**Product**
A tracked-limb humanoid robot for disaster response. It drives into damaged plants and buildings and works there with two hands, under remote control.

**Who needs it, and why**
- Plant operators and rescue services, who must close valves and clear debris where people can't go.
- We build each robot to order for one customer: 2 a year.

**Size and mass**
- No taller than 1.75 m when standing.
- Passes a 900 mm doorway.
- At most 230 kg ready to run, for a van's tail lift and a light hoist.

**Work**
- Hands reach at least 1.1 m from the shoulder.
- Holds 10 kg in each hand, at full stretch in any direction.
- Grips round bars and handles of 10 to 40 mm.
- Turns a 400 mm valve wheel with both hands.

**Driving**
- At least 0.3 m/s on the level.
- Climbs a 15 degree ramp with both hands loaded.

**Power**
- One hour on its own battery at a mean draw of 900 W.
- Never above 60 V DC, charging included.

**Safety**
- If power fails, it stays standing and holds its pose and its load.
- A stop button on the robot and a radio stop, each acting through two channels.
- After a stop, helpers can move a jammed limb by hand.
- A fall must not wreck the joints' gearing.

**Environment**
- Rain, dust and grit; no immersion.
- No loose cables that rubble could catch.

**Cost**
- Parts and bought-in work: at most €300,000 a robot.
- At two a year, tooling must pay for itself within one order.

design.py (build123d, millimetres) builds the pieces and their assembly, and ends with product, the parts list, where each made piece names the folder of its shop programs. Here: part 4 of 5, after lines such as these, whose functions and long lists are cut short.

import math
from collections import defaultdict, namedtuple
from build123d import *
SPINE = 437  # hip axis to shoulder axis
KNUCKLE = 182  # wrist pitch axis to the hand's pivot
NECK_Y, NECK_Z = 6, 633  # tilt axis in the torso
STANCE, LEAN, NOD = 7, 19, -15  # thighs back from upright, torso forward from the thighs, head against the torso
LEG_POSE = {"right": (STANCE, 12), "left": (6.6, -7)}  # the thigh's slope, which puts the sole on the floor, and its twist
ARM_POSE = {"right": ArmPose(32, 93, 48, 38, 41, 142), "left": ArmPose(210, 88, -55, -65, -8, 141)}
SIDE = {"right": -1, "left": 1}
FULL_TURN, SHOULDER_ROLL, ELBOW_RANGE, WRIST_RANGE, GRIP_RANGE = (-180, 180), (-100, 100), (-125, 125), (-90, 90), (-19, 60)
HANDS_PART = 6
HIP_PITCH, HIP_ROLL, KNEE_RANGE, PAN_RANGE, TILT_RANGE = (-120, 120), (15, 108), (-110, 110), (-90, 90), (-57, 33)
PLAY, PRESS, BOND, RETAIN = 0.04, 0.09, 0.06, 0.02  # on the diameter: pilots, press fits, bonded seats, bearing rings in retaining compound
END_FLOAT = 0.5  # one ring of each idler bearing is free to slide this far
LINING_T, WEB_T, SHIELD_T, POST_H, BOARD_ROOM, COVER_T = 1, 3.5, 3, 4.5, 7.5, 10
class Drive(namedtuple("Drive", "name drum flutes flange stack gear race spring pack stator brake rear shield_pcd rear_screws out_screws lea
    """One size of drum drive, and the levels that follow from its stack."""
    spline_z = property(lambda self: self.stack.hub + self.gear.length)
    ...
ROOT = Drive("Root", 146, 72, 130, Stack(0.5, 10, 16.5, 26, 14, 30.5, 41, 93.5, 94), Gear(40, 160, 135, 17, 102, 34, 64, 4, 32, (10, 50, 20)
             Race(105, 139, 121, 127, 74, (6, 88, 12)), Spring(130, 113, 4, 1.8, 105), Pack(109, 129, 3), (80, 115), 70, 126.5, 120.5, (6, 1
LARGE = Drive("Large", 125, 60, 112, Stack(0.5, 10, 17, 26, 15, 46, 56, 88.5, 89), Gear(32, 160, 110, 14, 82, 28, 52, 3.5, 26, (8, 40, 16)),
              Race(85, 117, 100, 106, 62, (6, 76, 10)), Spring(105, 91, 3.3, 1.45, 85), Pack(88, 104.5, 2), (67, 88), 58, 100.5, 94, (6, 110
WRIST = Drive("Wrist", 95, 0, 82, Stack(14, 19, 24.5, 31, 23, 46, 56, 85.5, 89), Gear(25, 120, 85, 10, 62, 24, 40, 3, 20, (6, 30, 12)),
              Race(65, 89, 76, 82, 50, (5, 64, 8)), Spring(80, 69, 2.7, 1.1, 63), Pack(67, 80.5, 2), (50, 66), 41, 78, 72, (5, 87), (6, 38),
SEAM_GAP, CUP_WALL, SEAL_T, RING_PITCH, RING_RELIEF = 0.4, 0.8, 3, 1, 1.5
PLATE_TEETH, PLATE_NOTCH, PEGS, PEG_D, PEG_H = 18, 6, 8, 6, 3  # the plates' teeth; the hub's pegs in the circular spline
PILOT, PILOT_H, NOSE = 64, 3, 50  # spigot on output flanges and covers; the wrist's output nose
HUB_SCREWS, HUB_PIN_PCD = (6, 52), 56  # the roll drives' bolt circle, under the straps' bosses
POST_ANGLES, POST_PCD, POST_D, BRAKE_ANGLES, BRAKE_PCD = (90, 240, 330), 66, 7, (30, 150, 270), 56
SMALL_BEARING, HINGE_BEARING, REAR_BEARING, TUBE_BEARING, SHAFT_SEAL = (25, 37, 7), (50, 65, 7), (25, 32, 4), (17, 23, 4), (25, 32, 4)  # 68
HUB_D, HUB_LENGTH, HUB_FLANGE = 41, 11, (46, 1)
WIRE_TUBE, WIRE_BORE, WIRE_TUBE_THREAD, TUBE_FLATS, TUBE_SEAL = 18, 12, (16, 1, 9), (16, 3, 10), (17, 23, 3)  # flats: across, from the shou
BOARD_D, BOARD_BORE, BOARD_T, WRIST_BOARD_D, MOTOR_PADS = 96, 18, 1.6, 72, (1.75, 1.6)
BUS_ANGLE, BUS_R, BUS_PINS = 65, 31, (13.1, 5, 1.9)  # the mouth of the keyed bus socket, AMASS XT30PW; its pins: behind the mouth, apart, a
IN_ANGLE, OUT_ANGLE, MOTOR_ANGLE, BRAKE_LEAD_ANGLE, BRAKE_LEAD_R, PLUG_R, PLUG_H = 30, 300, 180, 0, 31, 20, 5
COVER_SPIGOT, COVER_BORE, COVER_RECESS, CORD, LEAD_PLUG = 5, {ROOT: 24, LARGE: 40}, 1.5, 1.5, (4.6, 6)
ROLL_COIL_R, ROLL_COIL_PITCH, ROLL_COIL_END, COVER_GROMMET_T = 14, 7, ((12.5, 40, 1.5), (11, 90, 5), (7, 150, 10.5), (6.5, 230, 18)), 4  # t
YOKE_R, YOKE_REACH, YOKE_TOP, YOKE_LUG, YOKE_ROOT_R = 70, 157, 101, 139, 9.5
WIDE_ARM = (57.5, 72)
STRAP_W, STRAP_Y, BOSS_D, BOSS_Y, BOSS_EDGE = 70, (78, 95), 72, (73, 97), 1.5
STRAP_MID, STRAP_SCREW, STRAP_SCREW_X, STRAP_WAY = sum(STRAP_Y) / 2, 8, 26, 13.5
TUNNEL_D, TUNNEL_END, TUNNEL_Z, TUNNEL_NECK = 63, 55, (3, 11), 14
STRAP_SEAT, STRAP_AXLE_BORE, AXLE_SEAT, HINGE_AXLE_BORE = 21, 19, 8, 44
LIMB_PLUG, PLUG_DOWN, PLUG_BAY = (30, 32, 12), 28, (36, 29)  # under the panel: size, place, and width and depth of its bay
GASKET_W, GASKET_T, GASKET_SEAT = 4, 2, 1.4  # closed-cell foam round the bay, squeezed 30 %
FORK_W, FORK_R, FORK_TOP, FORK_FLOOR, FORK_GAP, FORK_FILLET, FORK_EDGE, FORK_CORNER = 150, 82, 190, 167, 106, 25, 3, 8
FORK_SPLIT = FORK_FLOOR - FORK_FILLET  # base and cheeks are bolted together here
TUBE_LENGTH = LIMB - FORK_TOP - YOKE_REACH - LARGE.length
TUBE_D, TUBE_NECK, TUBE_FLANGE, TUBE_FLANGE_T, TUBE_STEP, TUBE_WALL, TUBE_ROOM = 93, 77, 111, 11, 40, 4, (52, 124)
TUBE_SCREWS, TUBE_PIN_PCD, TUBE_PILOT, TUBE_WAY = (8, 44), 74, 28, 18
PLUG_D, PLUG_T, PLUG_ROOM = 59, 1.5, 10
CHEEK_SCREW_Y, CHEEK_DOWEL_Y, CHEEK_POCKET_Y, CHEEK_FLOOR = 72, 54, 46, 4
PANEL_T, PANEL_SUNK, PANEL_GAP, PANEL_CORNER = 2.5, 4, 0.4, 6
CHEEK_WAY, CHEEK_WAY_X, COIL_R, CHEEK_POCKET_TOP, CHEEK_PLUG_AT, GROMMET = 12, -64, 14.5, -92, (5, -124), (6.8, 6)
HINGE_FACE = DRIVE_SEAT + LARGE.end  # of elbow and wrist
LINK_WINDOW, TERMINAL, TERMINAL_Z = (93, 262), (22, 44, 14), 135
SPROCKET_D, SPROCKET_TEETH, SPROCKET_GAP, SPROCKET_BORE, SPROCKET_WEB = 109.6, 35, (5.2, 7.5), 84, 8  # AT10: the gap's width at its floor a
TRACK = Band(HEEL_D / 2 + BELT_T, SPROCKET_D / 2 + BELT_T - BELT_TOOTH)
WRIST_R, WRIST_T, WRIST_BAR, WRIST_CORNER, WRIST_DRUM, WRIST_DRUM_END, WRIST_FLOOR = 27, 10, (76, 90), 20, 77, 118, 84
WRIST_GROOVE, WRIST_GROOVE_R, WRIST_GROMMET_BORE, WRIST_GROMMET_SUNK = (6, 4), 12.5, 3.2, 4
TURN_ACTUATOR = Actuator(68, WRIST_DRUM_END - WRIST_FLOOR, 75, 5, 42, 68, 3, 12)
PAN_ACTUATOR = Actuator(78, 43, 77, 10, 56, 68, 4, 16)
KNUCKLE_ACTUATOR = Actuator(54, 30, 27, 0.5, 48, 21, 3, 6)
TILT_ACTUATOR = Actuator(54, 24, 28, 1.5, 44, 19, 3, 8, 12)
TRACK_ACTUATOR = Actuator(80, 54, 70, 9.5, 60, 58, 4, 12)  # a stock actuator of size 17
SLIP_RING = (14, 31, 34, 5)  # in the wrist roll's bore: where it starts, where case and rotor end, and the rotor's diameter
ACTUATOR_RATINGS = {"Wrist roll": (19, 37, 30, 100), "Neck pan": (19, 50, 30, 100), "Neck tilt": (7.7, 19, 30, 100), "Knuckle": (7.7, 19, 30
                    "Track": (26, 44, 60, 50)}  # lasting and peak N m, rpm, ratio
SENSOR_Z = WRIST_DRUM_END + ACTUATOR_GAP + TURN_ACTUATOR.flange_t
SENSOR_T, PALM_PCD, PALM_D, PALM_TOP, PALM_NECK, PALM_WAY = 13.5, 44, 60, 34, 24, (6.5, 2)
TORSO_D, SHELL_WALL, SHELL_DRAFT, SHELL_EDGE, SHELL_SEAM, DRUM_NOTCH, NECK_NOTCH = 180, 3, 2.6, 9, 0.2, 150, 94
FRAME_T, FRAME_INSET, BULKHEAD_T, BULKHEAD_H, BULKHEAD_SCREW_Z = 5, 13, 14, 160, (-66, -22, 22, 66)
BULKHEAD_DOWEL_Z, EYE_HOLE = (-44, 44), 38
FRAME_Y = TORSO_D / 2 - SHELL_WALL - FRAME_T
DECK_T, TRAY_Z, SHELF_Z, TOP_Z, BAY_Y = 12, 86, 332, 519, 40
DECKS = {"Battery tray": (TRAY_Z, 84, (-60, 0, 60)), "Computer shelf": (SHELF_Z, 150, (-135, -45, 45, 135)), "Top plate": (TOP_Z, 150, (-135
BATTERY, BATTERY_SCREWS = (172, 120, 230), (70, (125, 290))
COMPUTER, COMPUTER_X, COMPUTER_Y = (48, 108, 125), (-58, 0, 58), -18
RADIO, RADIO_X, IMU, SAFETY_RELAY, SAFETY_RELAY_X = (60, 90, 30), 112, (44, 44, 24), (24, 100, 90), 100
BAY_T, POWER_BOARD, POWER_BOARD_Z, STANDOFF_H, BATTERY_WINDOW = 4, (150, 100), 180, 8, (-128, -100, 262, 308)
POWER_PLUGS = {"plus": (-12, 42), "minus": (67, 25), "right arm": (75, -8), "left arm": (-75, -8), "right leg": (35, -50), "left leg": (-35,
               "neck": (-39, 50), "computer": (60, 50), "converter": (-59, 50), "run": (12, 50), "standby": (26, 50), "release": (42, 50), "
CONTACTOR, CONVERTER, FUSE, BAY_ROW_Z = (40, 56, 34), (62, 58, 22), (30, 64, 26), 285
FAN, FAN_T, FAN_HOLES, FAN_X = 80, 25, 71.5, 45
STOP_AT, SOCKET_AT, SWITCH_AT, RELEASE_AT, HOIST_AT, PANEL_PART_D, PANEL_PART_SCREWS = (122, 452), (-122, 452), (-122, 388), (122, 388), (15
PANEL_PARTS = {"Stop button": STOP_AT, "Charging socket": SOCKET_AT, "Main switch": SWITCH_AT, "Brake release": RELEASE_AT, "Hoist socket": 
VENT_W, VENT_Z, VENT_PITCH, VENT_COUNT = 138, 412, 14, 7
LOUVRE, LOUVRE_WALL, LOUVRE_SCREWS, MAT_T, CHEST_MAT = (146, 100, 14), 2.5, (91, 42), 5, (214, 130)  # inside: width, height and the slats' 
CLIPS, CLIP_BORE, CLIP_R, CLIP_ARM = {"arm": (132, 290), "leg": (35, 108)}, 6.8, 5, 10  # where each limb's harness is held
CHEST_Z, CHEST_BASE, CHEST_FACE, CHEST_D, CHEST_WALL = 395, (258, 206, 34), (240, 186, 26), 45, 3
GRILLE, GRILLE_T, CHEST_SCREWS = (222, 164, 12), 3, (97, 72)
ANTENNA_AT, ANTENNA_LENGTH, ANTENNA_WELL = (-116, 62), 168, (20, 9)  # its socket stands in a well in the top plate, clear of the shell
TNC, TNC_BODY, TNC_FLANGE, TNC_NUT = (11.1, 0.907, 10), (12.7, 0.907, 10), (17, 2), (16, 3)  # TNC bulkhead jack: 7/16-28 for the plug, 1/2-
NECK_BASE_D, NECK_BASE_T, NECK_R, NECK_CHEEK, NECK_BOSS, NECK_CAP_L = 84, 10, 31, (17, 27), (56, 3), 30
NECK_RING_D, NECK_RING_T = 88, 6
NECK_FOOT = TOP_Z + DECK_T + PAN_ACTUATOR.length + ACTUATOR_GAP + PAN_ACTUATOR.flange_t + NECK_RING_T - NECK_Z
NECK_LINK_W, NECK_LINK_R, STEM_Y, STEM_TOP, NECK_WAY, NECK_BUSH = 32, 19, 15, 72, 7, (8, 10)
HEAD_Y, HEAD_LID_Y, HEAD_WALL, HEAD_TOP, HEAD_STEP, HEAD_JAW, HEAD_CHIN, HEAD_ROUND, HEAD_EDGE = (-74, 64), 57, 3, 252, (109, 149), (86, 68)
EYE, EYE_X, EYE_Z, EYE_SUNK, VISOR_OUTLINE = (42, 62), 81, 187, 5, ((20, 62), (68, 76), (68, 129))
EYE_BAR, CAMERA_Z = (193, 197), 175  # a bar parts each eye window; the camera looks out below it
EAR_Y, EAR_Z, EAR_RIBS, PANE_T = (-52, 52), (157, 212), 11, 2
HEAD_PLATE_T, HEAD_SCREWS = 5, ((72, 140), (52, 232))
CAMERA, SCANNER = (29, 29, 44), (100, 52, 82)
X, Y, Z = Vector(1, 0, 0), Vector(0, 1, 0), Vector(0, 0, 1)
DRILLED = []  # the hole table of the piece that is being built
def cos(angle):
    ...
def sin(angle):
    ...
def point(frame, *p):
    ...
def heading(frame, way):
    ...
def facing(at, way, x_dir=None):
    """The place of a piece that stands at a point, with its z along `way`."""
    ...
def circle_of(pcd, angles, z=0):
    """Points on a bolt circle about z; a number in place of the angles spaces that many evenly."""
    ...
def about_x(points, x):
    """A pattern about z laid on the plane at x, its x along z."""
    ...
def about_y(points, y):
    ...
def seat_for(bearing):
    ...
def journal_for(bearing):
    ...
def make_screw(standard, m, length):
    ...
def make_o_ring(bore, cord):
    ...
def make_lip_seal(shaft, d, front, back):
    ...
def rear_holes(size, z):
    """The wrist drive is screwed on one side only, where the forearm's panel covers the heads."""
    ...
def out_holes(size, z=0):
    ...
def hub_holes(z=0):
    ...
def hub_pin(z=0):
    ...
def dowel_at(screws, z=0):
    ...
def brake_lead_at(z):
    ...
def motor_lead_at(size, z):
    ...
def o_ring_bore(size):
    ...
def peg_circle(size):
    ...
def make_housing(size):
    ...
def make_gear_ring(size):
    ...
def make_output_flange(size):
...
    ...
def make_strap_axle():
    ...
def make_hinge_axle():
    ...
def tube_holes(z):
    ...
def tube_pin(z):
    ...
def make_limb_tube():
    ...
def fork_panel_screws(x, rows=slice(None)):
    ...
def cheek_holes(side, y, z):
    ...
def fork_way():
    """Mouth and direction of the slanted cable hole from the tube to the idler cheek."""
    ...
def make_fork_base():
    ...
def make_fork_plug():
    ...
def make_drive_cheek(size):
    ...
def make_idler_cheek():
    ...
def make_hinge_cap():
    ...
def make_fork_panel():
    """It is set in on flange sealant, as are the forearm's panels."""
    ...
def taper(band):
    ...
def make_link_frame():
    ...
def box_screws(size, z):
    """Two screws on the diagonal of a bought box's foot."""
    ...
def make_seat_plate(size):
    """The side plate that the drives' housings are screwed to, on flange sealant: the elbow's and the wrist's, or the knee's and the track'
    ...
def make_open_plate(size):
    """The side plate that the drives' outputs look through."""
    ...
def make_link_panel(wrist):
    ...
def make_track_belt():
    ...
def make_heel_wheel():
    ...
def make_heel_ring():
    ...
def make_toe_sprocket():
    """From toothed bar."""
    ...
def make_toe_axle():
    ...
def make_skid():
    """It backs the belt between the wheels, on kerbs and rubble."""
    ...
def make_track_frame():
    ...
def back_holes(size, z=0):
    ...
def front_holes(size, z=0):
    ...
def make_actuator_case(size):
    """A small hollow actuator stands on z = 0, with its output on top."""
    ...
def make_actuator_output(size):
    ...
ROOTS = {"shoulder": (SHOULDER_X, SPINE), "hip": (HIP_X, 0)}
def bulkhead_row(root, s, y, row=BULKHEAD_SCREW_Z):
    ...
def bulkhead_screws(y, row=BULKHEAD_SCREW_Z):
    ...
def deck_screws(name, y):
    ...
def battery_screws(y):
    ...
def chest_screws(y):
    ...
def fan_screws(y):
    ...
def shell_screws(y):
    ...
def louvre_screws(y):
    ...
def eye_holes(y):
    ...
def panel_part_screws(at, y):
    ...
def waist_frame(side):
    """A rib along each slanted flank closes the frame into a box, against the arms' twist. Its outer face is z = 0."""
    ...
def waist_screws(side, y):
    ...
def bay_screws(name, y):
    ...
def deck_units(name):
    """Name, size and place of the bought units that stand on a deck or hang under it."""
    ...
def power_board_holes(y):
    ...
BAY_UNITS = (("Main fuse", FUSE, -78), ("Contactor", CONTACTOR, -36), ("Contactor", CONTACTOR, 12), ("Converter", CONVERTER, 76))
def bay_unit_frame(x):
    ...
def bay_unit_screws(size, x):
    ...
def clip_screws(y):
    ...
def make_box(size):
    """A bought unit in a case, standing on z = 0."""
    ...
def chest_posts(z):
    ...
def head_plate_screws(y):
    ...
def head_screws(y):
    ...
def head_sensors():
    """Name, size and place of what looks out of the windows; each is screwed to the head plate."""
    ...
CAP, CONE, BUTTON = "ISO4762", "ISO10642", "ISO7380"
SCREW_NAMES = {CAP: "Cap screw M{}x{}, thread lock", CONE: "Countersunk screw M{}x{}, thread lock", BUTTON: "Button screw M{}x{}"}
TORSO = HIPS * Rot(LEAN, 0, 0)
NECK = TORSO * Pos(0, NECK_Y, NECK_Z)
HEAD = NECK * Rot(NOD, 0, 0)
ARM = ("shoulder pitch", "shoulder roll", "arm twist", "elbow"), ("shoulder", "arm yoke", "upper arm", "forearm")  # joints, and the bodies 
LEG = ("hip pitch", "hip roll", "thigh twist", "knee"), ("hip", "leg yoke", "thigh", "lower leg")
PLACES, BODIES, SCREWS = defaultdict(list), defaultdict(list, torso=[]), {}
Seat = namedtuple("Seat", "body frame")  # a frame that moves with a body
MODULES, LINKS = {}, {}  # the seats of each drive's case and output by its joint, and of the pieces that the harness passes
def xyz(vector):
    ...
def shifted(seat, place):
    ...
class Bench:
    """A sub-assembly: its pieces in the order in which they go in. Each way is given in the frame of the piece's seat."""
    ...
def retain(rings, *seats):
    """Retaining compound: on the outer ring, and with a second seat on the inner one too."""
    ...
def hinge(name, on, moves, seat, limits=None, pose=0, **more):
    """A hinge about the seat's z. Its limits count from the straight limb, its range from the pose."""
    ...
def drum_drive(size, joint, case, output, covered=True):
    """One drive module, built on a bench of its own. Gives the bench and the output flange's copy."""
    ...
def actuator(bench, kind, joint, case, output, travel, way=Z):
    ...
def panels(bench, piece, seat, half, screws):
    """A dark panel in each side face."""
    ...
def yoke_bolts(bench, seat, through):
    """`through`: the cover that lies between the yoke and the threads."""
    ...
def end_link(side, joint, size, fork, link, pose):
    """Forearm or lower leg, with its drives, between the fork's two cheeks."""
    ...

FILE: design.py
def limb(side, root, joints, bodies, angles, limits, pose=None):
    """A whole limb on its bulkhead. joints, bodies, angles and limits run from the root outward."""
    s, (reach, height), (pitch, roll, twist, bend) = SIDE[side], ROOTS[root], angles
    joints, bodies = ([f"{side} {name}" for name in names] for names in (joints, bodies))
    base, flip = TORSO * Pos(0, 0, height), Rot(180, 0, 0)
    case = Seat("torso", base * Pos(s * (reach - YOKE_REACH), 0, 0) * Rot(0, -90 * s, 0))
    bracket = Seat(bodies[0], base * Rot(pitch, 0, 0) * Pos(s * reach, 0, 0) * Rot(0, 90 * s, 0))
    swung = Seat(bodies[1], bracket.frame * Rot(0, roll, 0))
    yoke, across, along = shifted(swung, flip), facing((0, -LARGE.length / 2, 0), Y, X), Pos(0, 0, YOKE_REACH + LARGE.length)
    tube = Seat(bodies[2], swung.frame * Rot(0, 0, twist) * along)
    fork = shifted(tube, Pos(0, 0, TUBE_LENGTH + FORK_TOP))
    link = Seat(bodies[3], fork.frame * Rot(bend, 0, 0))

    pitch_drive, pitch_flange = drum_drive(ROOT, joints[0], case, shifted(bracket, Pos(0, 0, -YOKE_REACH) * flip))
    roll_drive, roll_flange = drum_drive(LARGE, joints[1], shifted(bracket, across), shifted(swung, across))
    twist_drive, twist_flange = drum_drive(LARGE, joints[2], shifted(swung, along * flip), shifted(tube, flip))
    roll_case = MODULES[joints[1]][1]
    roll_drive.screws(CAP, LARGE.rear_screws[0], 16, roll_case, rear_holes(LARGE, LARGE.length - 6.5), Z)
    twist_drive.fit("Cover grommet", shifted(MODULES[joints[2]][1], Pos(0, 0, LARGE.length + PILOT_H - 1)), Z, 8, "press", twist_drive.cover.first)
    roll_drive.pins(roll_case, hub_pin(LARGE.length + PILOT_H), Z, roll_drive.cover.first)
    roll_drive.pins(shifted(swung, across), hub_pin(-PILOT_H), -Z, roll_flange)
    pitch_drive.dowels(bracket, dowel_at(ROOT.out_screws, -YOKE_REACH), Z, pitch_flange)

    outer = Bench(bodies[1], "Yoke", yoke)
    outer.mount(twist_drive, yoke, -Z, 6)
    yoke_bolts(outer, yoke, COVER_T)

    bench = Bench(f"{side} {root} limb", "Yoke", bracket)
    bench.mount(pitch_drive, bracket, -Z, 10)
    yoke_bolts(bench, bracket, 0)
    for seat, group, way in ((bracket, roll_drive, -Y), (yoke, outer, Y)):
        bench.mount(group, seat, way, 180)
        bench.screws(CAP, HUB_SCREWS[0], 16, seat, about_y(hub_holes(), WIDE_ARM[1] - 6.5), Y)
    for seat, other in ((bracket, yoke), (yoke, bracket)):
        race, slope = facing((0, -WIDE_ARM[1] - END_FLOAT, 0), Y), shifted(seat, slope_frame())
        strap = Bench(seat.body + " strap", "Strap", seat)
        axle = strap.fit("Strap axle", shifted(seat, facing((0, -BOSS_Y[0], 0), Y, -Z)), Z, STRAP_SEAT + 2, "press", strap.first)
        retain(strap.bearing("61805 V", Seat(other.body, seat.frame * race), shifted(seat, race), Z, 10)[1:], axle)
        bench.mount(strap, seat, -Y, 32)
        bench.screws(CAP, STRAP_SCREW, 30, seat, strap_screws(STRAP_SCREW + 1 - YOKE_REACH), -Z, deep=STRAP_SCREW + 1)
        lid = Bench(seat.body + " panel", "Yoke panel", shifted(slope, Pos(0, 0, -PANEL_T)))
        lid.fit("Limb plug", shifted(slope, facing((0, -PLUG_DOWN, -PANEL_T), -Z, X)), Z, 4, "glue", lid.first)
        lid.fit("Yoke gasket", shifted(slope, Pos(0, 0, -PANEL_T - GASKET_SEAT)), -Z, 16, "glue", lid.first)
        aside = X * math.copysign(2 * YOKE_R + 10, -roll)  # away from the other yoke
        bench.mount(lid, slope, Z, 0)
        bench.by_path(slope, Z * (LIMB_PLUG[2] + PANEL_T + 1), aside)
        bench.screws(CONE, 3, 8, slope, yoke_panel_screws(0), Z)
        bench.by_path(slope, Z * 10, aside)
    foot = shifted(case, Pos(0, 0, ROOT.length))
    bulkhead = Bench(f"{side} {root} bulkhead", "Bulkhead", foot)
    bulkhead.dowels(Seat("torso", TORSO), bulkhead_row(root, s, -FRAME_Y, BULKHEAD_DOWEL_Z), -Y, bulkhead.first)
    bench.mount(bulkhead, foot, Z, 6)
    bench.screws(CAP, ROOT.rear_screws[0], 35, foot, rear_holes(ROOT, BULKHEAD_T), Z)

    bench.dowels(tube, dowel_at(LARGE.out_screws), Z, twist_flange)
    column = bench.fit("Limb tube", tube, Z, 10)
    bench.screws(CAP, LARGE.out_screws[0], 20, tube, out_holes(LARGE, TUBE_FLANGE_T), Z)
    bench.pins(tube, tube_pin(TUBE_LENGTH), Z, column)
    saddle = bench.fit("Fork base", fork, Z, 8)
    bench.screws(CAP, TUBE_SCREWS[0], 25, fork, tube_holes(-FORK_FLOOR - PLUG_ROOM), Z)
    bench.fit("Fork plug", shifted(fork, Pos(0, 0, -FORK_FLOOR - PLUG_T)), Z, 30, "press", saddle)
    at_cheeks = lambda y, z: cheek_holes(-1, y, z) + cheek_holes(1, y, z)
    bench.dowels(fork, at_cheeks(CHEEK_DOWEL_Y, -FORK_SPLIT), Z, saddle)
    bench.mount(end_link(side, joints[3], LARGE if pose else ROOT, fork, link, pose), fork, Z, 12)
    bench.screws(CAP, 6, 50, fork, at_cheeks(CHEEK_SCREW_Y, 14 - FORK_TOP), -Z)
    bench.by_path(fork, Z * -68, Y * 260)  # in from the side, beside the tube
    panels(bench, "Fork panel", fork, FORK_W / 2, fork_panel_screws)
    for k in (-1, 1):
        bench.fit("Hinge cap", shifted(fork, facing((k * FORK_W / 2, 0, 0), X * k)), Z, 12)

    LINKS.update(zip(bodies, (bracket, yoke, fork, link)))
    axes = (shifted(bracket, facing((0, 0, -YOKE_REACH), Z * s)), shifted(bracket, facing((0, 0, 0), Y)), tube, shifted(fork, facing((0, 0, 0), X)))
    for joint, on, moves, axis, ends, angle in zip(joints, ["torso", *bodies], bodies, axes, limits, (0, roll, 0, bend)):
        hinge(joint, on, moves, axis, ends, angle)
    return bench


def arm(side):
    pose = ARM_POSE[side]
    return limb(side, "shoulder", *ARM, pose[:4], (FULL_TURN, SHOULDER_ROLL, FULL_TURN, ELBOW_RANGE), pose)


def leg(side):
    """The knee is bent until heel and toe are level."""
    s, (slope, twist) = SIDE[side], LEG_POSE[side]
    bend = 90 - taper(TRACK) - math.degrees(math.atan(sin(slope) / cos(slope) * cos(twist)))
    return limb(side, "hip", *LEG, (STANCE - slope - LEAN, 90 * s, twist, bend), (HIP_PITCH, sorted(s * end for end in HIP_ROLL), FULL_TURN, KNEE_RANGE))


def neck_and_head(robot):
    neck, head = Seat("neck", NECK), Seat("head", HEAD)
    boss, half, plate_back = NECK_CHEEK[1] + NECK_BOSS[1], NECK_LINK_W / 2, STEM_Y + HEAD_PLATE_T
    robot.fit("Neck ring", shifted(neck, Pos(0, 0, NECK_FOOT - NECK_RING_T)), Z, 8)
    fork = robot.fit("Neck fork", neck, Z, 8)
    robot.screws(CONE, PAN_ACTUATOR.screw, 25, neck, front_holes(PAN_ACTUATOR, NECK_FOOT + NECK_BASE_T), Z)
    robot.fit("Neck link", head, Z, 55)
    motor, race = facing((boss + TILT_ACTUATOR.length, 0, 0), -X, Z), facing((-half - 2, 0, 0), -X)
    actuator(robot, "Neck tilt", "neck tilt", shifted(neck, motor), shifted(head, motor), 30, -Z)
    robot.screws(CAP, TILT_ACTUATOR.screw, 25, shifted(neck, motor), back_holes(TILT_ACTUATOR, 6), -Z)
    hub = shifted(head, facing((-half, 0, 0), -X, Z))
    axle = robot.fit("Neck axle", hub, Z, 30)
    robot.fit("Neck bush", hub, Z, 30, "press", axle)
    robot.screws(CAP, TILT_ACTUATOR.screw, 45, head, about_x(front_holes(TILT_ACTUATOR), -half - 2 - SMALL_BEARING[2]), -X)
    rings = robot.bearing("6805", shifted(neck, race), shifted(head, race), Z, 28)
    retain(rings, fork, axle)
    for s in (-1, 1):
        robot.fit("Neck cap", shifted(neck, facing((s * NECK_CHEEK[1], 0, 0), X * s)), Z, 30, "press", fork)

    sensors = Bench("head sensors", "Head plate", head)
    for piece, size, at in head_sensors():
        sensors.fit(piece, shifted(head, at), Z, 6)
        sensors.screws(CAP, 4, 12, shifted(head, at), box_screws(size, -HEAD_PLATE_T), -Z)
    robot.mount(sensors, head, Z, 30)
    robot.screws(CAP, 5, 12, head, head_plate_screws(plate_back), Y)

    shell = Bench("head shell", "Head shell", head)
    shell.pressed("Insert", head, head_screws(STEM_Y), Y, shell.first)
    shell.fit("Scanner window", shifted(head, facing((0, HEAD_Y[0] + PANE_T, 0), -Y, X)), Z, 6, "glue", shell.first)
    for s in (-1, 1):
        for pane in ("Camera window", "Brow window"):
            shell.fit(pane, shifted(head, facing((s * EYE_X, HEAD_Y[0] + EYE_SUNK, 0), -Y, X)), Z, 8, "glue", shell.first)
        shell.fit("Ear grille", shifted(head, facing((s * (HEAD_STEP[0] - 1.5), 0, 0), X * s, Y * s)), Z, 6, "glue", shell.first)
    robot.mount(shell, head, -Y, 130)
    robot.fit("Head back", head, Y, 52)
    robot.screws(CAP, 4, 16, head, head_screws(plate_back + 5), Y)
    hinge("neck pan", "torso", "neck", neck, PAN_RANGE)
    hinge("neck tilt", "neck", "head", shifted(neck, facing((0, 0, 0), X)), TILT_RANGE, NOD)


def whole_robot():
    torso, front, back, skin = Seat("torso", TORSO), -FRAME_Y - FRAME_T, FRAME_Y + FRAME_T, TORSO_D / 2
    at = lambda p, way, x_dir=X: shifted(torso, facing(p, way, x_dir))
    robot = Bench("robot", "Front plate", torso)
    for name, (z, _, _) in DECKS.items():
        level = shifted(torso, Pos(0, 0, z))
        deck = Bench(name.lower(), name, level)
        for piece, size, spot in deck_units(name):
            deck.fit(piece, shifted(level, spot), Z, 6)
            deck.screws(CAP, 4, 16, shifted(level, spot), box_screws(size, 5 - DECK_T), -Z)
        if name == "Top plate":
            pan = shifted(level, Pos(0, NECK_Y, DECK_T))
            actuator(deck, "Neck pan", "neck pan", pan, Seat("neck", pan.frame), 6)
            deck.screws(CAP, 5, 20, pan, back_holes(PAN_ACTUATOR, -DECK_T), -Z)
            deck.fit("Antenna socket", shifted(level, Pos(*ANTENNA_AT, DECK_T - ANTENNA_WELL[1])), Z, 22)
            deck.fit("Antenna nut", shifted(level, Pos(*ANTENNA_AT, -TNC_NUT[1])), -Z, 10)
        robot.mount(deck, torso, Y, 180)
        robot.screws(CONE, 6, 16, torso, deck_screws(name, front), -Y)
    for root, build in (("hip", leg), ("shoulder", arm)):
        for side, s in SIDE.items():
            robot.mount(build(side), torso, Y, 6)
            robot.by_path(torso, Y * 6, X * s * 140)  # from the side, then down onto its dowels
            robot.screws(CONE, 6, 16, torso, bulkhead_row(root, s, front), -Y)
    robot.fit("Battery", torso, Y, 170)
    robot.screws(CONE, 6, 16, torso, battery_screws(front), -Y)
    for s in (-1, 1):
        robot.fit("Waist rib", shifted(torso, waist_frame(s)), -Z, 20)
        robot.screws(CONE, 6, 16, torso, waist_screws(s, front), -Y)
        robot.fit("Fan", at((s * FAN_X, front, CHEST_Z), -Y), Z, 8)
    robot.screws(CAP, 4, 30, torso, fan_screws(front - FAN_T), -Y)

    chest, shell = at((0, -skin, CHEST_Z), -Y), Bench("front shell", "Front shell", torso)
    shell.fit("Chest module", chest, Z, 30, "glue", shell.first)
    shell.fit("Front collar", torso, Z, 50, "glue", shell.first)
    robot.mount(shell, torso, -Y, 125)
    grille = Bench("chest grille", "Chest grille", chest)
    grille.pressed("Insert", chest, chest_posts(0), -Z, grille.first)
    grille.fit("Chest mat", shifted(chest, Pos(0, 0, CHEST_D - GRILLE_T - MAT_T)), -Z, 45, "glue", grille.first)
    robot.mount(grille, chest, Z, 50)
    robot.screws(CAP, 4, 16, torso, chest_screws(-FRAME_Y), Y)

    bay, posts = Bench("power bay", "Bay plate", torso), BAY_Y + BAY_T
    for name, size, x in BAY_UNITS:
        bay.fit(name, shifted(torso, bay_unit_frame(x)), Z, 6)
        bay.screws(CONE, 4, 12, torso, bay_unit_screws(size, x), -Y)
    bay.row("Standoff", torso, power_board_holes(posts) + clip_screws(posts), Y, 8)
    for p in clip_screws(posts + STANDOFF_H):
        bay.fit("Cable clip", at(p, Y, X * math.copysign(1, p.X)), Z, 6)
    bay.fit("Power board", at((0, posts + STANDOFF_H, POWER_BOARD_Z), Y, -X), Z, 6)
    bay.screws(CAP, 3, 6, torso, power_board_holes(posts + STANDOFF_H + BOARD_T) + clip_screws(posts + STANDOFF_H + BOARD_T), Y)
    robot.mount(bay, torso, Y, 50)
    robot.screws(CAP, 5, 12, torso, bay_screws("Battery tray", posts) + bay_screws("Computer shelf", posts), Y)

    lid = Bench("back plate", "Back plate", torso)
    for piece, spot in PANEL_PARTS.items():
        lid.fit(piece, at((spot[0], FRAME_Y, spot[1]), Y), -Z, 32)
        lid.screws(CONE, 4, 12, torso, panel_part_screws(spot, back), Y)
    robot.mount(lid, torso, Y, 45)
    robot.screws(CONE, 6, 16, torso, bulkhead_screws(back) + deck_screws("Top plate", back) + waist_screws(-1, back) + waist_screws(1, back), Y)
    for p in eye_holes(back):
        robot.fit("Eye bolt", at(p, Y), Z, 22)
    shell = Bench("back shell", "Back shell", torso)
    shell.fit("Back collar", torso, Z, 10, "glue", shell.first)
    robot.mount(shell, torso, Y, 125)
    robot.screws(BUTTON, 4, 8, torso, shell_screws(skin), Y)
    inlet = at((0, skin, VENT_Z), Y, -X)
    robot.fit("Back mat", inlet, Z, 8)
    robot.fit("Louvre", inlet, Z, 8)
    robot.screws(BUTTON, 4, 10, torso, louvre_screws(skin + LOUVRE_WALL), Y)
    robot.fit("Antenna", at((*ANTENNA_AT, TOP_Z + DECK_T - ANTENNA_WELL[1] + TNC_FLANGE[1]), Z), Z, 28)
    neck_and_head(robot)
    return robot.steps


ORDER = whole_robot()


# ================================================================ harness

CABLES = []
RED, BLACK, YELLOW, WHITE, ORANGE = (f"{colour} plastic" for colour in ("red", "black", "yellow", "white", "orange"))
BUS, PAIR = (RED, BLACK, YELLOW), (RED, BLACK)  # 48 V, 0 V, and a signal cable with the CAN pair, the run line and the standby line; a supply and its return
TRUNK_WIRE, FEED_WIRE, WRIST_WIRE, THIN_WIRE, BATTERY_WIRE, DATA_WIRE = 3, 2.4, 1.8, 1.4, 7, 2.2  # 4, 2.5, 1, 0.5 and 16 mm2, fine strands in PTFE; single-pair Ethernet


def on(seat, *points):
    return [(seat.body, point(seat.frame, p)) for p in points]


def harness(d, finishes, corners):
    """Wires side by side from plug to plug, each corner rounded to three diameters and more."""
    count = len(finishes)
    spread = 0.52 * d / sin(180 / count) if count > 1 else 0
    ways = [(b - a).normalized() for (_, a), (_, b) in zip(corners, corners[1:])]
    across = Plane((0, 0, 0), z_dir=ways[0]).x_dir
    stations = [(*corners[0], ways[0], across)]
    for (body, p), a, b in zip(corners[1:], ways, ways[1:]):
        turn = a.get_angle(b)
        back = (3.1 * d + spread) * sin(turn / 2) / cos(turn / 2)
        stations.append((body, p - a * back, a, across))
        if turn > 1:
            across = across.rotate(Axis((0, 0, 0), a.cross(b)), turn)
            stations.append((body, p + b * back, b, across))
    stations.append((*corners[-1], ways[-1], across))
    for k, finish in enumerate(finishes):
        c, s = spread * cos(360 * k / count), spread * sin(360 * k / count)
        CABLES.append({"d": d, "finish": finish, "through": [[body, xyz(p + u * c + way.cross(u) * s), xyz(way)] for body, p, way, u in stations]})


def to_plug(joint, angle):
    """From a drive's axis to the signal plug of one of its two leads, where the trunk runs on into the other."""
    size, case, _ = MODULES[joint]
    return on(case, *(circle_of(2 * r, [angle], size.board_z + PLUG_H)[0] for r in (0, PLUG_R)))


def under_plug(seat, offset, z):
    """From the limb plug in a yoke, square to the slope, down to that level."""
    start, way = point(slope_frame(), 0, offset - PLUG_DOWN, -PANEL_T - LIMB_PLUG[2]), heading(slope_frame(), Z)
    return on(seat, start, start + way * ((z - start.Z) / way.Z))


def to_base(seat):
    """From the limb plug to the axis of the drum on the yoke's base."""
    start, way = point(slope_frame(), 0, LIMB_PLUG[1] / 4 - PLUG_DOWN, -PANEL_T - LIMB_PLUG[2]), heading(slope_frame(), Z)
    return under_plug(seat, LIMB_PLUG[1] / 4, start.Z - way.Z * start.Y / way.Y)


def to_strap(seat):
    """From the limb plug, through tunnel and strap, into the strap's axle."""
    tunnel, y = sum(TUNNEL_Z) / 2 - YOKE_REACH - 0.4, -STRAP_MID - 2
    return under_plug(seat, -LIMB_PLUG[1] / 4, tunnel) + on(seat, (0, y, tunnel), (0, y, 0))


def fork_way_corners(seat):
    """From the tube, by the slanted hole, to the limb plug in the idler cheek."""
    mouth, slant = fork_way()
    return on(seat, (0, 0, 7 - FORK_TOP), mouth + slant * (7 / slant.Z), mouth + slant * ((CHEEK_WAY_X - mouth.X) / slant.X), (CHEEK_WAY_X, 0, CHEEK_PLUG_AT[1] - LIMB_PLUG[1] / 2))


def service_coil(fork, link, joint):
    """From the limb plug through the grommet, then a turn and a half or more inside the hinge's axle, which take up the joint's whole swing."""
    plug = to_plug(joint, IN_ANGLE)[1]
    end, corner = point(fork.frame.inverse(), plug[1]), COIL_R / cos(22.5)
    sweep = 540 + (math.degrees(math.atan2(end.Z, end.Y) - math.acos(corner / PLUG_R)) - 22.5 - 540) % 360
    count = round(sweep / 45)
    turns = on(fork, *((CHEEK_WAY_X + (end.X - CHEEK_WAY_X) * k / count, corner * cos(22.5 + sweep * k / count), corner * sin(22.5 + sweep * k / count)) for k in range(count + 1)))
    return on(fork, (CHEEK_WAY_X, COIL_R, CHEEK_PLUG_AT[1] + LIMB_PLUG[1] / 2)) + turns[:count // 2] + [(link.body, p) for _, p in turns[count // 2:]] + [plug]


def roll_coil(yoke, joint):
    """From the roll drive's board, a turn and three quarters inside its cover and out into the strap's axle; they take up the joint's whole swing."""
    (size, case, _), count, corner = MODULES[joint], 10, ROLL_COIL_R / cos(22.5)
    start, z = OUT_ANGLE - math.degrees(math.acos(corner / PLUG_R)), size.board_z + PLUG_H
    turns = [(corner, start - 45 * k, z + ROLL_COIL_PITCH * (k + 1) / 8) for k in range(count)]
    turns += [(r, turns[-1][1] - angle, turns[-1][2] + rise) for r, angle, rise in ROLL_COIL_END]
    corners = on(case, *(circle_of(2 * r, [angle], level)[0] for r, angle, level in turns))
    return to_plug(joint, OUT_ANGLE)[1:] + corners[:count // 2] + [(yoke.body, p) for _, p in corners[count // 2:]]


def limb_harness(side, joints, bodies, feed):
    """Each drive gets its two leads on the bench. Their crimped contacts are threaded singly through the links, and meet the next drive's in a limb plug under a panel.
    Roll joints, elbows and knees have a coil; at the pitch and twist joints the wires lie loose and unsleeved in the wire tube, and twist over its length."""
    (pitch, roll, twist, bend), (bracket, yoke, fork, link) = [f"{side} {name}" for name in joints], (LINKS[f"{side} {name}"] for name in bodies)
    for corners in (feed + to_plug(pitch, IN_ANGLE), to_base(bracket) + to_plug(pitch, OUT_ANGLE),
                    to_strap(bracket) + to_plug(roll, IN_ANGLE), to_strap(yoke) + roll_coil(yoke, roll)[::-1],
                    to_base(yoke) + to_plug(twist, IN_ANGLE), to_plug(twist, OUT_ANGLE)[::-1] + fork_way_corners(fork), service_coil(fork, link, bend)):
        harness(TRUNK_WIRE, BUS, corners)


def to_terminal(joint):
    """From an elbow's or a knee's board, under the drum's rim, to the terminal block. Gives the way, and the block's other end."""
    size, case, _ = MODULES[joint]
    level, under, free = size.board_z + PLUG_H, size.end + 2.2, size.end - 6
    rise = TERMINAL_Z - TERMINAL[1] / 2 - 17 if size is ROOT else size.drum / 2 + 3
    beside = -POST_D / 2 - 1.5  # it passes the board's screw on this side
    way = to_plug(joint, OUT_ANGLE)[1:] + on(case, (beside, beside * sin(OUT_ANGLE) / cos(OUT_ANGLE), level), (beside, POST_PCD / 2, level), (0, 41, level), (0, 48, under),
                                              (0, rise, under), (0, rise + 10, free), (0, TERMINAL_Z - TERMINAL[1] / 2, free))
    return way, on(case, (0, TERMINAL_Z + TERMINAL[1] / 2, free))


def track_harness(side):
    (way, out), drive = to_terminal(f"{side} knee"), MODULES[f"{side} track"][1]
    harness(WRIST_WIRE, BUS, way)
    harness(WRIST_WIRE, BUS, out + on(drive, (-130, 0, 4), (-110, 0, -3), (-24, 0, -3), (-15, 0, 0)))


def hand_harness(side):
    """The hand's supply has a fuse and a wire of its own from the terminal block on."""
    wrist, palm = (LINKS[f"{side} {name}"] for name in ("wrist", "palm"))
    pitch, roll, bend, grip = (MODULES[f"{side} {name}"][1] for name in ("wrist pitch", "wrist roll", "wrist bend", "grip"))
    (way, out), level, under, free, ring = to_terminal(f"{side} elbow"), WRIST.board_z + PLUG_H, WRIST.end + 2, WRIST.end - 6, POST_PCD / 2 - 3.5
    harness(WRIST_WIRE, BUS, way)
    harness(WRIST_WIRE, (RED, *BUS), out + on(pitch, (-68, 0, free), (-56, 0, under), (-40, 0, under), (-33, 0, level + 0.5), (-ring, 0, level + 0.5)))
    x, z, bore, foot = HINGE_FACE + WRIST_GROOVE[1] / 2, WRIST_BAR[0] + WRIST_GROOVE[1] / 2, TURN_ACTUATOR.bore / 2, SENSOR_Z + SENSOR_T - KNUCKLE
    harness(THIN_WIRE, BUS, to_plug(f"{side} wrist pitch", OUT_ANGLE)[::-1] + on(wrist, (x, 0, 0), (x, 0, z - 6.5), (x - 6.5, 0, z), (0, 0, z)) + on(roll, (0, 0, 6), (bore, 0, 6)))
    harness(THIN_WIRE, BUS, on(roll, (-bore, 0, 9), (0, 0, 9), (0, 0, SLIP_RING[0])))
    harness(THIN_WIRE, BUS, on(palm, (0, 0, WRIST_FLOOR + SLIP_RING[2] - KNUCKLE), (0, 0, foot - 5), (bore, 0, foot - 5)))
    harness(THIN_WIRE, BUS, on(palm, (-8, 0, foot), (-8, 0, -KNUCKLE_ACTUATOR.case / 2)))
    harness(THIN_WIRE, BUS, on(bend, (1.5, 0, 15), (0, 0, 8)) + on(grip, (0, 0, 8), (1.5, 0, 15)))


def neck_way(y):
    """From the pan axis, by the fork's idler cheek and its cap, into the neck link."""
    cheek, foot, loop = 0.5 - sum(NECK_CHEEK) / 2, NECK_FOOT + 3, -NECK_CHEEK[1] - 18
    return on(Seat("neck", NECK), (0, y, foot), (cheek, y, foot), (cheek, y, -23), (loop, y, -23), (loop, y, 0))


def torso_harness():
    torso, head, pan = Seat("torso", TORSO), Seat("head", HEAD), MODULES["neck pan"][1]
    y, rear, top, over = BAY_Y + BAY_T + STANDOFF_H + BOARD_T + 3.4, FRAME_Y - 8, SHELF_Z + DECK_T, SHELF_Z + DECK_T + COMPUTER[2] + 9
    plug = {name: Vector(-u, y, POWER_BOARD_Z + v) for name, (u, v) in POWER_PLUGS.items()}
    (fuse, first, second, converter), backs, hung = (x for *_, x in BAY_UNITS), COMPUTER_Y + COMPUTER[1] / 2, TOP_Z - RADIO[2] / 2
    side, window, radio_back, feed = -BATTERY[0] / 2, sum(BATTERY_WINDOW[:2]) / 2 - 2, COMPUTER_Y + RADIO[1] / 2, BAY_ROW_Z + CONVERTER[1] / 2
    run = lambda d, finishes, *points: harness(d, finishes, on(torso, *points))

    # battery, main switch, main fuse, both contactors, power board
    (switch, level), high, row_top = SWITCH_AT, y + 7, BAY_ROW_Z + CONTACTOR[1] / 2
    run(BATTERY_WIRE, [RED], (side, 6, 296), (window, 6, 296), (window, high, 296), (window, high, level - PANEL_PART_SCREWS - 6))
    run(BATTERY_WIRE, [RED], (switch + 16, high, level), (fuse, high, level), (fuse, high, BAY_ROW_Z + FUSE[1] / 2))
    run(BATTERY_WIRE, [RED], (fuse + FUSE[0] / 2, y, 296), (first - CONTACTOR[0] / 2, y, 296))
    run(BATTERY_WIRE, [RED], (first + CONTACTOR[0] / 2, y, 296), (second - CONTACTOR[0] / 2, y, 296))
    run(BATTERY_WIRE, [RED], (plug["plus"].X, y, BAY_ROW_Z - CONTACTOR[1] / 2), plug["plus"])
    run(BATTERY_WIRE, [BLACK], (side, 6, 284), (window, 6, 284), (window, y, 284), (window, y, plug["minus"].Z), plug["minus"])
    run(FEED_WIRE, PAIR, (side, -20, 300), (SOCKET_AT[0], -20, 300), (SOCKET_AT[0], -20, SOCKET_AT[1] - 18), (SOCKET_AT[0], FRAME_Y - 30, SOCKET_AT[1] - 18))
    # the converter hangs on the fuse holder's second way, ahead of the contactors
    run(FEED_WIRE, [RED], (fuse + 8, high, BAY_ROW_Z + FUSE[1] / 2), (fuse + 8, high, 328), (converter - 26, high, 328), (converter - 26, high, feed))
    run(FEED_WIRE, [BLACK], (converter + CONVERTER[0] / 2, high, 270), (160, high, 270), (160, 6, 270), (-side, 6, 270))
    run(THIN_WIRE, PAIR, (plug["converter"].X, y, BAY_ROW_Z - CONVERTER[1] / 2), plug["converter"])
    for k, x in enumerate(COMPUTER_X):
        tap, z = converter - 18 + 5 * k, top + 10 + 8 * k
        run(WRIST_WIRE, PAIR, (tap, y, feed), (tap, y, z), *([(x - 12, y, z)] if k < 2 else []), (x - 12 if k < 2 else tap, backs, z))
        run(DATA_WIRE, [WHITE], (x + 10, backs, over - 20 - 4 * k), (x + 10, y - 6, over - 20 - 4 * k), (RADIO_X - 24 + 5 * k, y - 6, over - 20 - 4 * k),
            (RADIO_X - 24 + 5 * k, y - 6, hung), (RADIO_X - 24 + 5 * k, radio_back, hung))
    for s in (-1, 1):
        tap = converter + 4 + 2 * s
        run(THIN_WIRE, PAIR, (tap, y + 4, feed), (tap, y + 4, over + 2 * s), (s * FAN_X, y + 4, over + 2 * s), (s * FAN_X, 5 - FRAME_Y, over + 2 * s),
            (s * FAN_X, 5 - FRAME_Y, CHEST_Z), (s * FAN_X, -FRAME_Y - FRAME_T, CHEST_Z))
        run(THIN_WIRE, PAIR, (tap + 10, y + 4, feed), (tap + 10, y + 4, hung + 4 * s), (s * (RADIO_X + 12), y + 4, hung + 4 * s), (s * (RADIO_X + 12), radio_back, hung + 4 * s))
    run(DATA_WIRE, [WHITE], (RADIO_X - RADIO[0] / 2, -40, hung), (RADIO[0] / 2 - RADIO_X, -40, hung))
    run(DATA_WIRE, [BLACK], (ANTENNA_AT[0], radio_back, hung - 2), (*ANTENNA_AT, hung - 2), (*ANTENNA_AT, TOP_Z + DECK_T - ANTENNA_WELL[1] - TNC_BODY[2]))
    run(WRIST_WIRE, [YELLOW] * 2, (plug["computer"].X, backs, top + 45), (plug["computer"].X, rear, top + 45), (plug["computer"].X, rear, 258), plug["computer"] + Z * 10, plug["computer"])
    run(THIN_WIRE, BUS, plug["inertial unit"], (0, y, TRAY_Z - IMU[2] / 2), (0, COMPUTER_Y + IMU[1] / 2, TRAY_Z - IMU[2] / 2))
    # stop circuit, in two channels: safety relay, stop button, radio stop; then each contactor's coil and mirror contact, the run line, and a report to the computer
    relay, terminals, stop_top = SAFETY_RELAY_X, COMPUTER_Y + SAFETY_RELAY[1] / 2, STOP_AT[1] + PANEL_PART_SCREWS + 6
    run(THIN_WIRE, PAIR, (relay + 4, y, feed), (relay + 4, y, top + 8), (relay + 4, terminals, top + 8))
    run(THIN_WIRE, [ORANGE] * 2, (relay + 9, terminals, top + 86), (relay + 9, FRAME_Y - 30, top + 86))
    run(THIN_WIRE, [ORANGE] * 2, (STOP_AT[0], rear - 6, stop_top), (STOP_AT[0], rear - 6, hung - 10), (8 - RADIO_X, rear - 6, hung - 10), (8 - RADIO_X, radio_back, hung - 10))
    run(THIN_WIRE, [ORANGE] * 2, (20 - RADIO_X, radio_back, hung - 4), (20 - RADIO_X, y - 10, hung - 4), (20 - RADIO_X, y - 10, top + 84), (relay - 4, y - 10, top + 84), (relay - 4, terminals, top + 84))
    for k, x in enumerate((second, first)):
        z = top + 52 + 8 * k
        run(THIN_WIRE, [ORANGE] * 4, (relay, terminals, z), (relay, rear - 6, z), (x, rear - 6, z), (x, rear - 6, row_top))
    run(THIN_WIRE, [RED], (relay - 2, y - 6, feed), (relay - 2, y - 6, top + 18), (relay - 2, terminals, top + 18))
    run(THIN_WIRE, [ORANGE], (relay + 8, terminals, top + 34), (relay + 8, rear - 3, top + 34), (plug["run"].X, rear - 3, top + 34), (plug["run"].X, rear - 3, 258), plug["run"] + Z * 10, plug["run"])
    # standby line, from the converter's supply and from the charging socket; the brake release, with its feed and a wire for each limb, and its legs' feed by way of the hoist socket
    standby, release, release_foot = plug["standby"], plug["release"], RELEASE_AT[1] - PANEL_PART_SCREWS - 6
    run(THIN_WIRE, [RED], (converter - CONVERTER[0] / 2, y + 3, 262), (38, y + 3, 262), (38, y + 3, 246), (standby.X + 1, y + 3, 246), standby + Vector(1, 0, 6), standby + X)
    run(THIN_WIRE, [RED], (SOCKET_AT[0] + 16, rear - 3, SOCKET_AT[1]), (standby.X - 1, rear - 3, SOCKET_AT[1]), (standby.X - 1, rear - 3, 258), standby + Vector(-1, 0, 10), standby - X)
    run(THIN_WIRE, [ORANGE] * 5, (RELEASE_AT[0], rear + 2, release_foot), (RELEASE_AT[0], rear + 2, 322), (release.X, rear + 2, 322), (release.X, rear + 2, 258), release + Z * 10, release)
    run(THIN_WIRE, [ORANGE] * 2, (RELEASE_AT[0] + 8, rear - 4, release_foot), (RELEASE_AT[0] + 8, rear - 4, HOIST_AT[1]), (HOIST_AT[0] - 16, rear - 4, HOIST_AT[1]))
    run(THIN_WIRE, [ORANGE] * 2, (relay - SAFETY_RELAY[0] / 2, 10, top + 60), (COMPUTER_X[-1] + COMPUTER[0] / 2, 10, top + 60))

    for name, s in SIDE.items():
        start = plug[f"{name} leg"]
        limb_harness(name, *LEG, on(torso, start, (start.X, y, 0), (start.X, 0, 0)))
        start, x = plug[f"{name} arm"], s * CLIPS["arm"][0]
        limb_harness(name, *ARM, on(torso, start, (x - s * 29, y, start.Z), (x, y, start.Z + 60), (x, y, top + 8), (x, 0, top + 8), (x, 0, SPINE)))
        hand_harness(name)
        track_harness(name)

    bore, half, riser = PAN_ACTUATOR.bore / 2, NECK_LINK_W / 2, plug["neck"].X
    harness(THIN_WIRE, BUS, on(torso, plug["neck"], (riser, y, 250), (riser, rear, 275), (riser, rear, hung), (0, NECK_Y - 1.2, hung)) + on(pan, (0, -1.2, 8), (0, -bore, 8)))
    harness(THIN_WIRE, BUS, on(pan, (0, -bore, 16), (0, -1.2, 16)) + neck_way(-1.2) + on(head, (half, -1.2, 0)) + on(MODULES["neck tilt"][1], (0, -2.5, 12)))
    harness(DATA_WIRE, [WHITE], on(torso, (RADIO_X - RADIO[0] / 2, NECK_Y + 1.6, hung - 5), (0, NECK_Y + 1.6, hung - 5)) + neck_way(1.6) + on(head, (0, 1.6, 0), (0, 1.6, STEM_TOP + 3)))
    for s in (-1, 1):
        harness(DATA_WIRE, [WHITE], on(head, (s * 30, 0, STEM_TOP + 3 + SCANNER[1]), (s * 30, 0, CAMERA_Z), (s * (EYE_X - CAMERA[0] / 2), 0, CAMERA_Z)))
    for size, case, _ in MODULES.values():
        if size in (ROOT, LARGE):  # the branch from the trunk to the board's bus socket
            harness(FEED_WIRE, PAIR, on(case, *(circle_of(2 * r, [BUS_ANGLE], size.board_z + PLUG_H - 0.6)[0] for r in (BOARD_BORE / 2, BUS_R))))
        if isinstance(size, Drive):
            harness(WRIST_WIRE, (RED, WHITE, BLACK), on(case, *motor_lead_at(size, size.stack.motor), *motor_lead_at(size, size.board_z)))
            harness(THIN_WIRE, PAIR, on(case, *brake_lead_at(size.stack.shield), *brake_lead_at(size.board_z)))


torso_harness()



ARM_AXES = (*ARM[0], "wrist pitch", "wrist roll", "wrist bend")

HANDS_APART = {"right": (0, -HANDS_PART, 0, -10, -20, 0, 0), "left": (0, -HANDS_PART, 0, 10, 0, 0, 0)}
ARMS_WIDE = {"right": (20, -60, -20, -30, -40, -50, 0), "left": (20, -55, 0, 50, 10, -20, 0)}
ON_VALVE = [{"right": (15, 4, -26, 22, -57, -95, -24), "left": (43, 2, -3, 2, 66, -23, -5)},
            {"right": (25, -1, -15, 29, -84, -82, -15), "left": (30, 0, 10, -2, 51, -8, -15)},
            {"right": (37, -1, -3, 26, -98, -66, -8), "left": (17, 8, 31, 5, 23, -5, -25)}]
FOOT_DOWN, SWEEP = (0, 0, 0, 0), (3, 6, -40, 20)


def arms(angles):
    return {f"{side} {axis}": angle for side in SIDE for axis, angle in zip(ARM_AXES, angles[side])}


def foot(side, angles):
    return {f"{side} {axis}": angle * sense for axis, angle, sense in zip(LEG[0], angles, (1, -SIDE[side], SIDE[side], 1))}


def tracks(way):
    return {**{f"{side} thigh twist": -LEG_POSE[side][1] for side in SIDE}, **{f"{side} track": round(math.degrees(2 * way / SPROCKET_D)) for side in SIDE}}


def grips(angle):
    return {f"{side} grip": angle for side in SIDE}


SHOW = [{"move": move, "seconds": seconds} for seconds, move in (
    (0.4, arms(HANDS_APART)),
    (0.8, {**arms(ARMS_WIDE), "neck pan": -45, "neck tilt": 15}),
    (0.5, foot("right", SWEEP)),
    (0.5, {**foot("right", FOOT_DOWN), "neck pan": 45}),
    (0.5, foot("left", SWEEP)),
    (0.5, {**foot("left", FOOT_DOWN), **grips(45)}),
    (0.3, tracks(0)),
    (1, {**arms(ON_VALVE[0]), **tracks(300), "neck pan": 0}),
    (0.4, grips(5)),
    (0.6, arms(ON_VALVE[1])),
    (0.6, arms(ON_VALVE[2])),
    (0.4, grips(45)))]

# ================================================================ product

AL, HARD_AL, STEEL, BRONZE = "aluminium 6061-T6", "aluminium 7075-T6", "alloy steel 42CrMo4", "phosphor bronze"
GREY, BLUE, DARK, SLATE, BARE = "#a9a399 paint", "#0a4fa5 anodised", "#55534f paint", "#85817b paint", "aluminium"
SIZES = (ROOT, LARGE, WRIST)


def copies(name, piece):
    return [at * piece for at in PLACES[name]]


def screws(standard, m, length):
    return copies(SCREW_NAMES[standard].format(m, length), make_screw(standard, m, length))


def made(material, finish, *names):
    return {name: {"folder": name.lower().replace(" ", "_"), "material": material, "finish": finish} for name in names}


def each(name, sizes=SIZES):
    return [f"{size.name} {name}" for size in sizes]


def thread(male, m, pitch, start, end):
    return {"male": male, "d": m, "pitch": pitch, "from": xyz(start), "to": xyz(end)}


def tapped_holes(make, *sizes):
    DRILLED.clear()
    make(*sizes)
    return [thread(False, hole.d, hole.head, hole.at, hole.at - hole.way * hole.depth) for hole in DRILLED if hole.kind == "tap"]


def stud(m, pitch, length):
    return [thread(True, m, pitch, (0, 0, 0), (0, 0, -length))]


def bought(name, grams, finish="steel", material="steel", threads=None):
    return {"bought": name, "grams": grams, "finish": finish, "material": material, **({"threads": threads} if threads else {})}


def drive_units(size, motor, brake, grams):
    """The bought parts of one drive size."""
    reducer = f"strain wave gear component set, size {size.gear.size}, {size.gear.ratio}:1, long cup, high torque, circular spline with eight blind holes"
    bearing = f"crossed roller bearing {size.race.bore} x {size.race.d} with flanged inner ring"
    motor = f"frameless brushless motor {size.stator[1]} x {size.stack.motor - size.stator_z:g}, 48 V, {motor} W"
    brake = f"spring brake 24 V, {brake} N m"
    d, bore, t, cone, shim = size.spring
    parts = {"circular spline": (reducer,), "flexspline": (reducer,), "wave generator": (reducer,),
             "output bearing outer ring": (bearing,), "output bearing inner ring": (bearing, "steel", "steel", tapped_holes(make_cross_roller_inner, size)),
             "stator": (motor, "copper"), "rotor": (motor,),
             "brake": (brake, "blackened steel", "steel", tapped_holes(make_brake, size)), "brake disc": (brake,),
             "clutch spring": (f"disc spring {d} x {bore} x {t}, {t + cone:g} high when free", "blackened steel", "spring steel"),
             "clutch shim": (f"shim ring DIN 988 {shim} x {d}, 0.1 to 1 thick as set",),
             "lip seal": (f"rotary lip seal {size.race.ring} x {size.race.seal} x {SEAL_T}", "black rubber", "rubber NBR")}
    return {f"{size.name} {part}": bought(name, g, *rest) for (part, (name, *rest)), g in zip(parts.items(), grams)}


def actuator_units(kind, size, grams, finish=BARE):
    rated, peak, _, ratio = ACTUATOR_RATINGS[kind]
    name = f"hollow servo actuator {size.case}, 48 V, strain wave gear {ratio}:1, {rated} / {peak} N m, with spring brake that holds {peak} N m at the output, absolute encoder and CAN driver with safe torque off"
    return {f"{kind} actuator case": bought(name, grams[0], BARE, AL, tapped_holes(make_actuator_case, size)),
            f"{kind} actuator output": bought(name, grams[1], finish, AL, tapped_holes(make_actuator_output, size))}


def boxed(name, grams, size):
    return bought(name, grams, "black paint", AL, tapped_holes(make_box, size))


def drive_fits(size):
    """The pilots and seats that keep a drive in line: diameter, place along the axis, band."""
    stack = size.stack
    fits = {"housing": [(size.gear.d, size.web_z - 5, "H7"), (size.race.d - RETAIN, stack.thread - 0.8, "h6"), (size.rear, stack.shield + 2, "H7"), (HUB_D, size.web_z + 1.5, "H6")],
            "gear ring": [(size.race.d, stack.bearing - 4, "H6")],
            "output flange": [(size.race.lip - PLAY, stack.flange + 2, "h7"), (size.gear.pilot - RETAIN, stack.hub + 1.5, "h7")],
            "wire tube": [(journal_for(TUBE_BEARING), stack.shield + 2, "h7")],
            "end shield": [(size.rear - PLAY, stack.shield + SHIELD_T / 2, "h7"), (seat_for(REAR_BEARING), stack.shield, "H7")]}
    features = {piece: [{"at": [d / 2, 0, z], "size": band} for d, z, band in rows] for piece, rows in fits.items()}
    features["clutch hub"] = [{"at": xyz(p), "d": PEG_D, "position": 0.08} for p in circle_of(peg_circle(size), PEGS, size.spline_z + PEG_H / 2)]  # milled in one set-up
    return {f"{size.name} {piece}": {"general": "ISO 2768-fH", "features": rows} for piece, rows in features.items()}


if __name__ == "__main__":
    assembly = Compound(children=[
        *copies("Root housing", make_housing(ROOT)),  # Root housing
        *copies("Root gear ring", make_gear_ring(ROOT)),  # Root gear ring
        *copies("Root output flange", make_output_flange(ROOT)),  # Root output flange
        *copies("Root clutch ring", make_clutch_ring(ROOT)),  # Root clutch ring
        *copies("Root clutch lining", make_clutch_lining(ROOT)),  # Root clutch lining
        *copies("Root clutch hub", make_clutch_hub(ROOT)),  # Root clutch hub
        *copies("Root outer plate", make_outer_plate(ROOT)),  # Root outer plate
        *copies("Root inner plate", make_inner_plate(ROOT)),  # Root inner plate
        *copies("Root clamp ring", make_clamp_ring(ROOT)),  # Root clamp ring
        *copies("Root wire tube", make_wire_tube(ROOT)),  # Root wire tube
        *copies("Root end shield", make_end_shield(ROOT)),  # Root end shield
        *copies("Root drive cover", make_drive_cover(ROOT)),  # Root drive cover
        *copies("Root clutch shim", make_clutch_shim(ROOT)),  # Root clutch shim
        *copies("Root clutch spring", make_clutch_spring(ROOT)),  # Root clutch spring
        *copies("Root circular spline", make_circular_spline(ROOT)),  # Root circular spline
        *copies("Root flexspline", make_flexspline(ROOT)),  # Root flexspline
        *copies("Root wave generator", make_wave_generator(ROOT)),  # Root wave generator
        *copies("Root output bearing outer ring", make_cross_roller_outer(ROOT)),  # Root output bearing outer ring
        *copies("Root output bearing inner ring", make_cross_roller_inner(ROOT)),  # Root output bearing inner ring
        *copies("Root stator", make_stator(ROOT)),  # Root stator
        *copies("Root rotor", make_rotor(ROOT)),  # Root rotor
        *copies("Root brake", make_brake(ROOT)),  # Root brake
        *copies("Root brake disc", make_brake_disc(ROOT)),  # Root brake disc
        *copies("Root lip seal", make_output_seal(ROOT)),  # Root lip seal
        *copies("Root O-ring", make_o_ring(o_ring_bore(ROOT), CORD)),  # Root O-ring
        *copies("Large housing", make_housing(LARGE)),  # Large housing
        *copies("Large gear ring", make_gear_ring(LARGE)),  # Large gear ring
        *copies("Large output flange", make_output_flange(LARGE)),  # Large output flange
        *copies("Large clutch ring", make_clutch_ring(LARGE)),  # Large clutch ring
        *copies("Large clutch lining", make_clutch_lining(LARGE)),  # Large clutch lining
        *copies("Large clutch hub", make_clutch_hub(LARGE)),  # Large clutch hub
        *copies("Large outer plate", make_outer_plate(LARGE)),  # Large outer plate
        *copies("Large inner plate", make_inner_plate(LARGE)),  # Large inner plate
        *copies("Large clamp ring", make_clamp_ring(LARGE)),  # Large clamp ring
        *copies("Large wire tube", make_wire_tube(LARGE)),  # Large wire tube
        *copies("Large end shield", make_end_shield(LARGE)),  # Large end shield
        *copies("Large drive cover", make_drive_cover(LARGE)),  # Large drive cover
        *copies("Large clutch shim", make_clutch_shim(LARGE)),  # Large clutch shim
        *copies("Large clutch spring", make_clutch_spring(LARGE)),  # Large clutch spring
        *copies("Large circular spline", make_circular_spline(LARGE)),  # Large circular spline
        *copies("Large flexspline", make_flexspline(LARGE)),  # Large flexspline
        *copies("Large wave generator", make_wave_generator(LARGE)),  # Large wave generator
        *copies("Large output bearing outer ring", make_cross_roller_outer(LARGE)),  # Large output bearing outer ring
        *copies("Large output bearing inner ring", make_cross_roller_inner(LARGE)),  # Large output bearing inner ring
        *copies("Large stator", make_stator(LARGE)),  # Large stator
        *copies("Large rotor", make_rotor(LARGE)),  # Large rotor
        *copies("Large brake", make_brake(LARGE)),  # Large brake
        *copies("Large brake disc", make_brake_disc(LARGE)),  # Large brake disc
        *copies("Large lip seal", make_output_seal(LARGE)),  # Large lip seal
        *copies("Large O-ring", make_o_ring(o_ring_bore(LARGE), CORD)),  # Large O-ring
        *copies("Wrist housing", make_housing(WRIST)),  # Wrist housing
        *copies("Wrist gear ring", make_gear_ring(WRIST)),  # Wrist gear ring
        *copies("Wrist output flange", make_output_flange(WRIST)),  # Wrist output flange
        *copies("Wrist clutch ring", make_clutch_ring(WRIST)),  # Wrist clutch ring
        *copies("Wrist clutch lining", make_clutch_lining(WRIST)),  # Wrist clutch lining
        *copies("Wrist clutch hub", make_clutch_hub(WRIST)),  # Wrist clutch hub
        *copies("Wrist outer plate", make_outer_plate(WRIST)),  # Wrist outer plate
        *copies("Wrist inner plate", make_inner_plate(WRIST)),  # Wrist inner plate
        *copies("Wrist wire tube", make_wire_tube(WRIST)),  # Wrist wire tube
        *copies("Wrist end shield", make_end_shield(WRIST)),  # Wrist end shield
        *copies("Wrist clutch shim", make_clutch_shim(WRIST)),  # Wrist clutch shim
        *copies("Wrist clutch spring", make_clutch_spring(WRIST)),  # Wrist clutch spring
        *copies("Wrist circular spline", make_circular_spline(WRIST)),  # Wrist circular spline
        *copies("Wrist flexspline", make_flexspline(WRIST)),  # Wrist flexspline
        *copies("Wrist wave generator", make_wave_generator(WRIST)),  # Wrist wave generator
        *copies("Wrist output bearing outer ring", make_cross_roller_outer(WRIST)),  # Wrist output bearing outer ring
        *copies("Wrist output bearing inner ring", make_cross_roller_inner(WRIST)),  # Wrist output bearing inner ring
        *copies("Wrist stator", make_stator(WRIST)),  # Wrist stator
        *copies("Wrist rotor", make_rotor(WRIST)),  # Wrist rotor
        *copies("Wrist brake", make_brake(WRIST)),  # Wrist brake
        *copies("Wrist brake disc", make_brake_disc(WRIST)),  # Wrist brake disc
        *copies("Wrist lip seal", make_output_seal(WRIST)),  # Wrist lip seal
        *copies("Root motor shaft", make_motor_shaft(ROOT)),  # Root motor shaft
        *copies("Motor shaft", make_motor_shaft(LARGE)),  # Motor shaft
        *copies("Shaft hub", make_shaft_hub()),  # Shaft hub
        *copies("Shaft seal", make_lip_seal(*SHAFT_SEAL[:2], 0, SHAFT_SEAL[2])),  # Shaft seal
        *copies("Tube seal", make_lip_seal(*TUBE_SEAL[:2], 0, TUBE_SEAL[2])),  # Tube seal
        *copies("Wave spring", make_wave_spring()),  # Wave spring
        *copies("Cover grommet", make_cover_grommet()),  # Cover grommet
        *copies("Motor plug", make_lead_plug()),  # Motor plug
        *copies("Brake plug", make_lead_plug()),  # Brake plug
        *copies("Motor encoder ring", make_motor_encoder()),  # Motor encoder ring
        *copies("Output encoder ring", make_output_encoder()),  # Output encoder ring
        *copies("Driver board", make_driver_board()),  # Driver board
        *copies("Wrist servo driver", make_wrist_driver()),  # Wrist servo driver
        *copies("Yoke", make_yoke()),  # Yoke
        *copies("Yoke panel", make_yoke_panel()),  # Yoke panel
        *copies("Yoke gasket", make_yoke_gasket()),  # Yoke gasket
        *copies("Limb plug", make_limb_plug()),  # Limb plug
        *copies("Strap", make_strap()),  # Strap
        *copies("Strap axle", make_strap_axle()),  # Strap axle
        *copies("Limb tube", make_limb_tube()),  # Limb tube
        *copies("Fork base", make_fork_base()),  # Fork base
        *copies("Fork plug", make_fork_plug()),  # Fork plug
        *copies("Knee cheek", make_drive_cheek(ROOT)),  # Knee cheek
        *copies("Elbow cheek", make_drive_cheek(LARGE)),  # Elbow cheek
        *copies("Idler cheek", make_idler_cheek()),  # Idler cheek
        *copies("Hinge axle", make_hinge_axle()),  # Hinge axle
        *copies("Hinge cap", make_hinge_cap()),  # Hinge cap
        *copies("Fork panel", make_fork_panel()),  # Fork panel
        *copies("Link frame", make_link_frame()),  # Link frame
        *copies("Lower leg seat plate", make_seat_plate(ROOT)),  # Lower leg seat plate
        *copies("Lower leg open plate", make_open_plate(ROOT)),  # Lower leg open plate
        *copies("Lower leg panel", make_link_panel(wrist=False)),  # Lower leg panel
        *copies("Track frame", make_track_frame()),  # Track frame
        *copies("Skid", make_skid()),  # Skid
        *copies("Heel wheel", make_heel_wheel()),  # Heel wheel
        *copies("Heel ring", make_heel_ring()),  # Heel ring
        *copies("Toe sprocket", make_toe_sprocket()),  # Toe sprocket
        *copies("Toe axle", make_toe_axle()),  # Toe axle
        *copies("Track belt", make_track_belt()),  # Track belt
        *copies("Track actuator case", make_actuator_case(TRACK_ACTUATOR)),  # Track actuator case
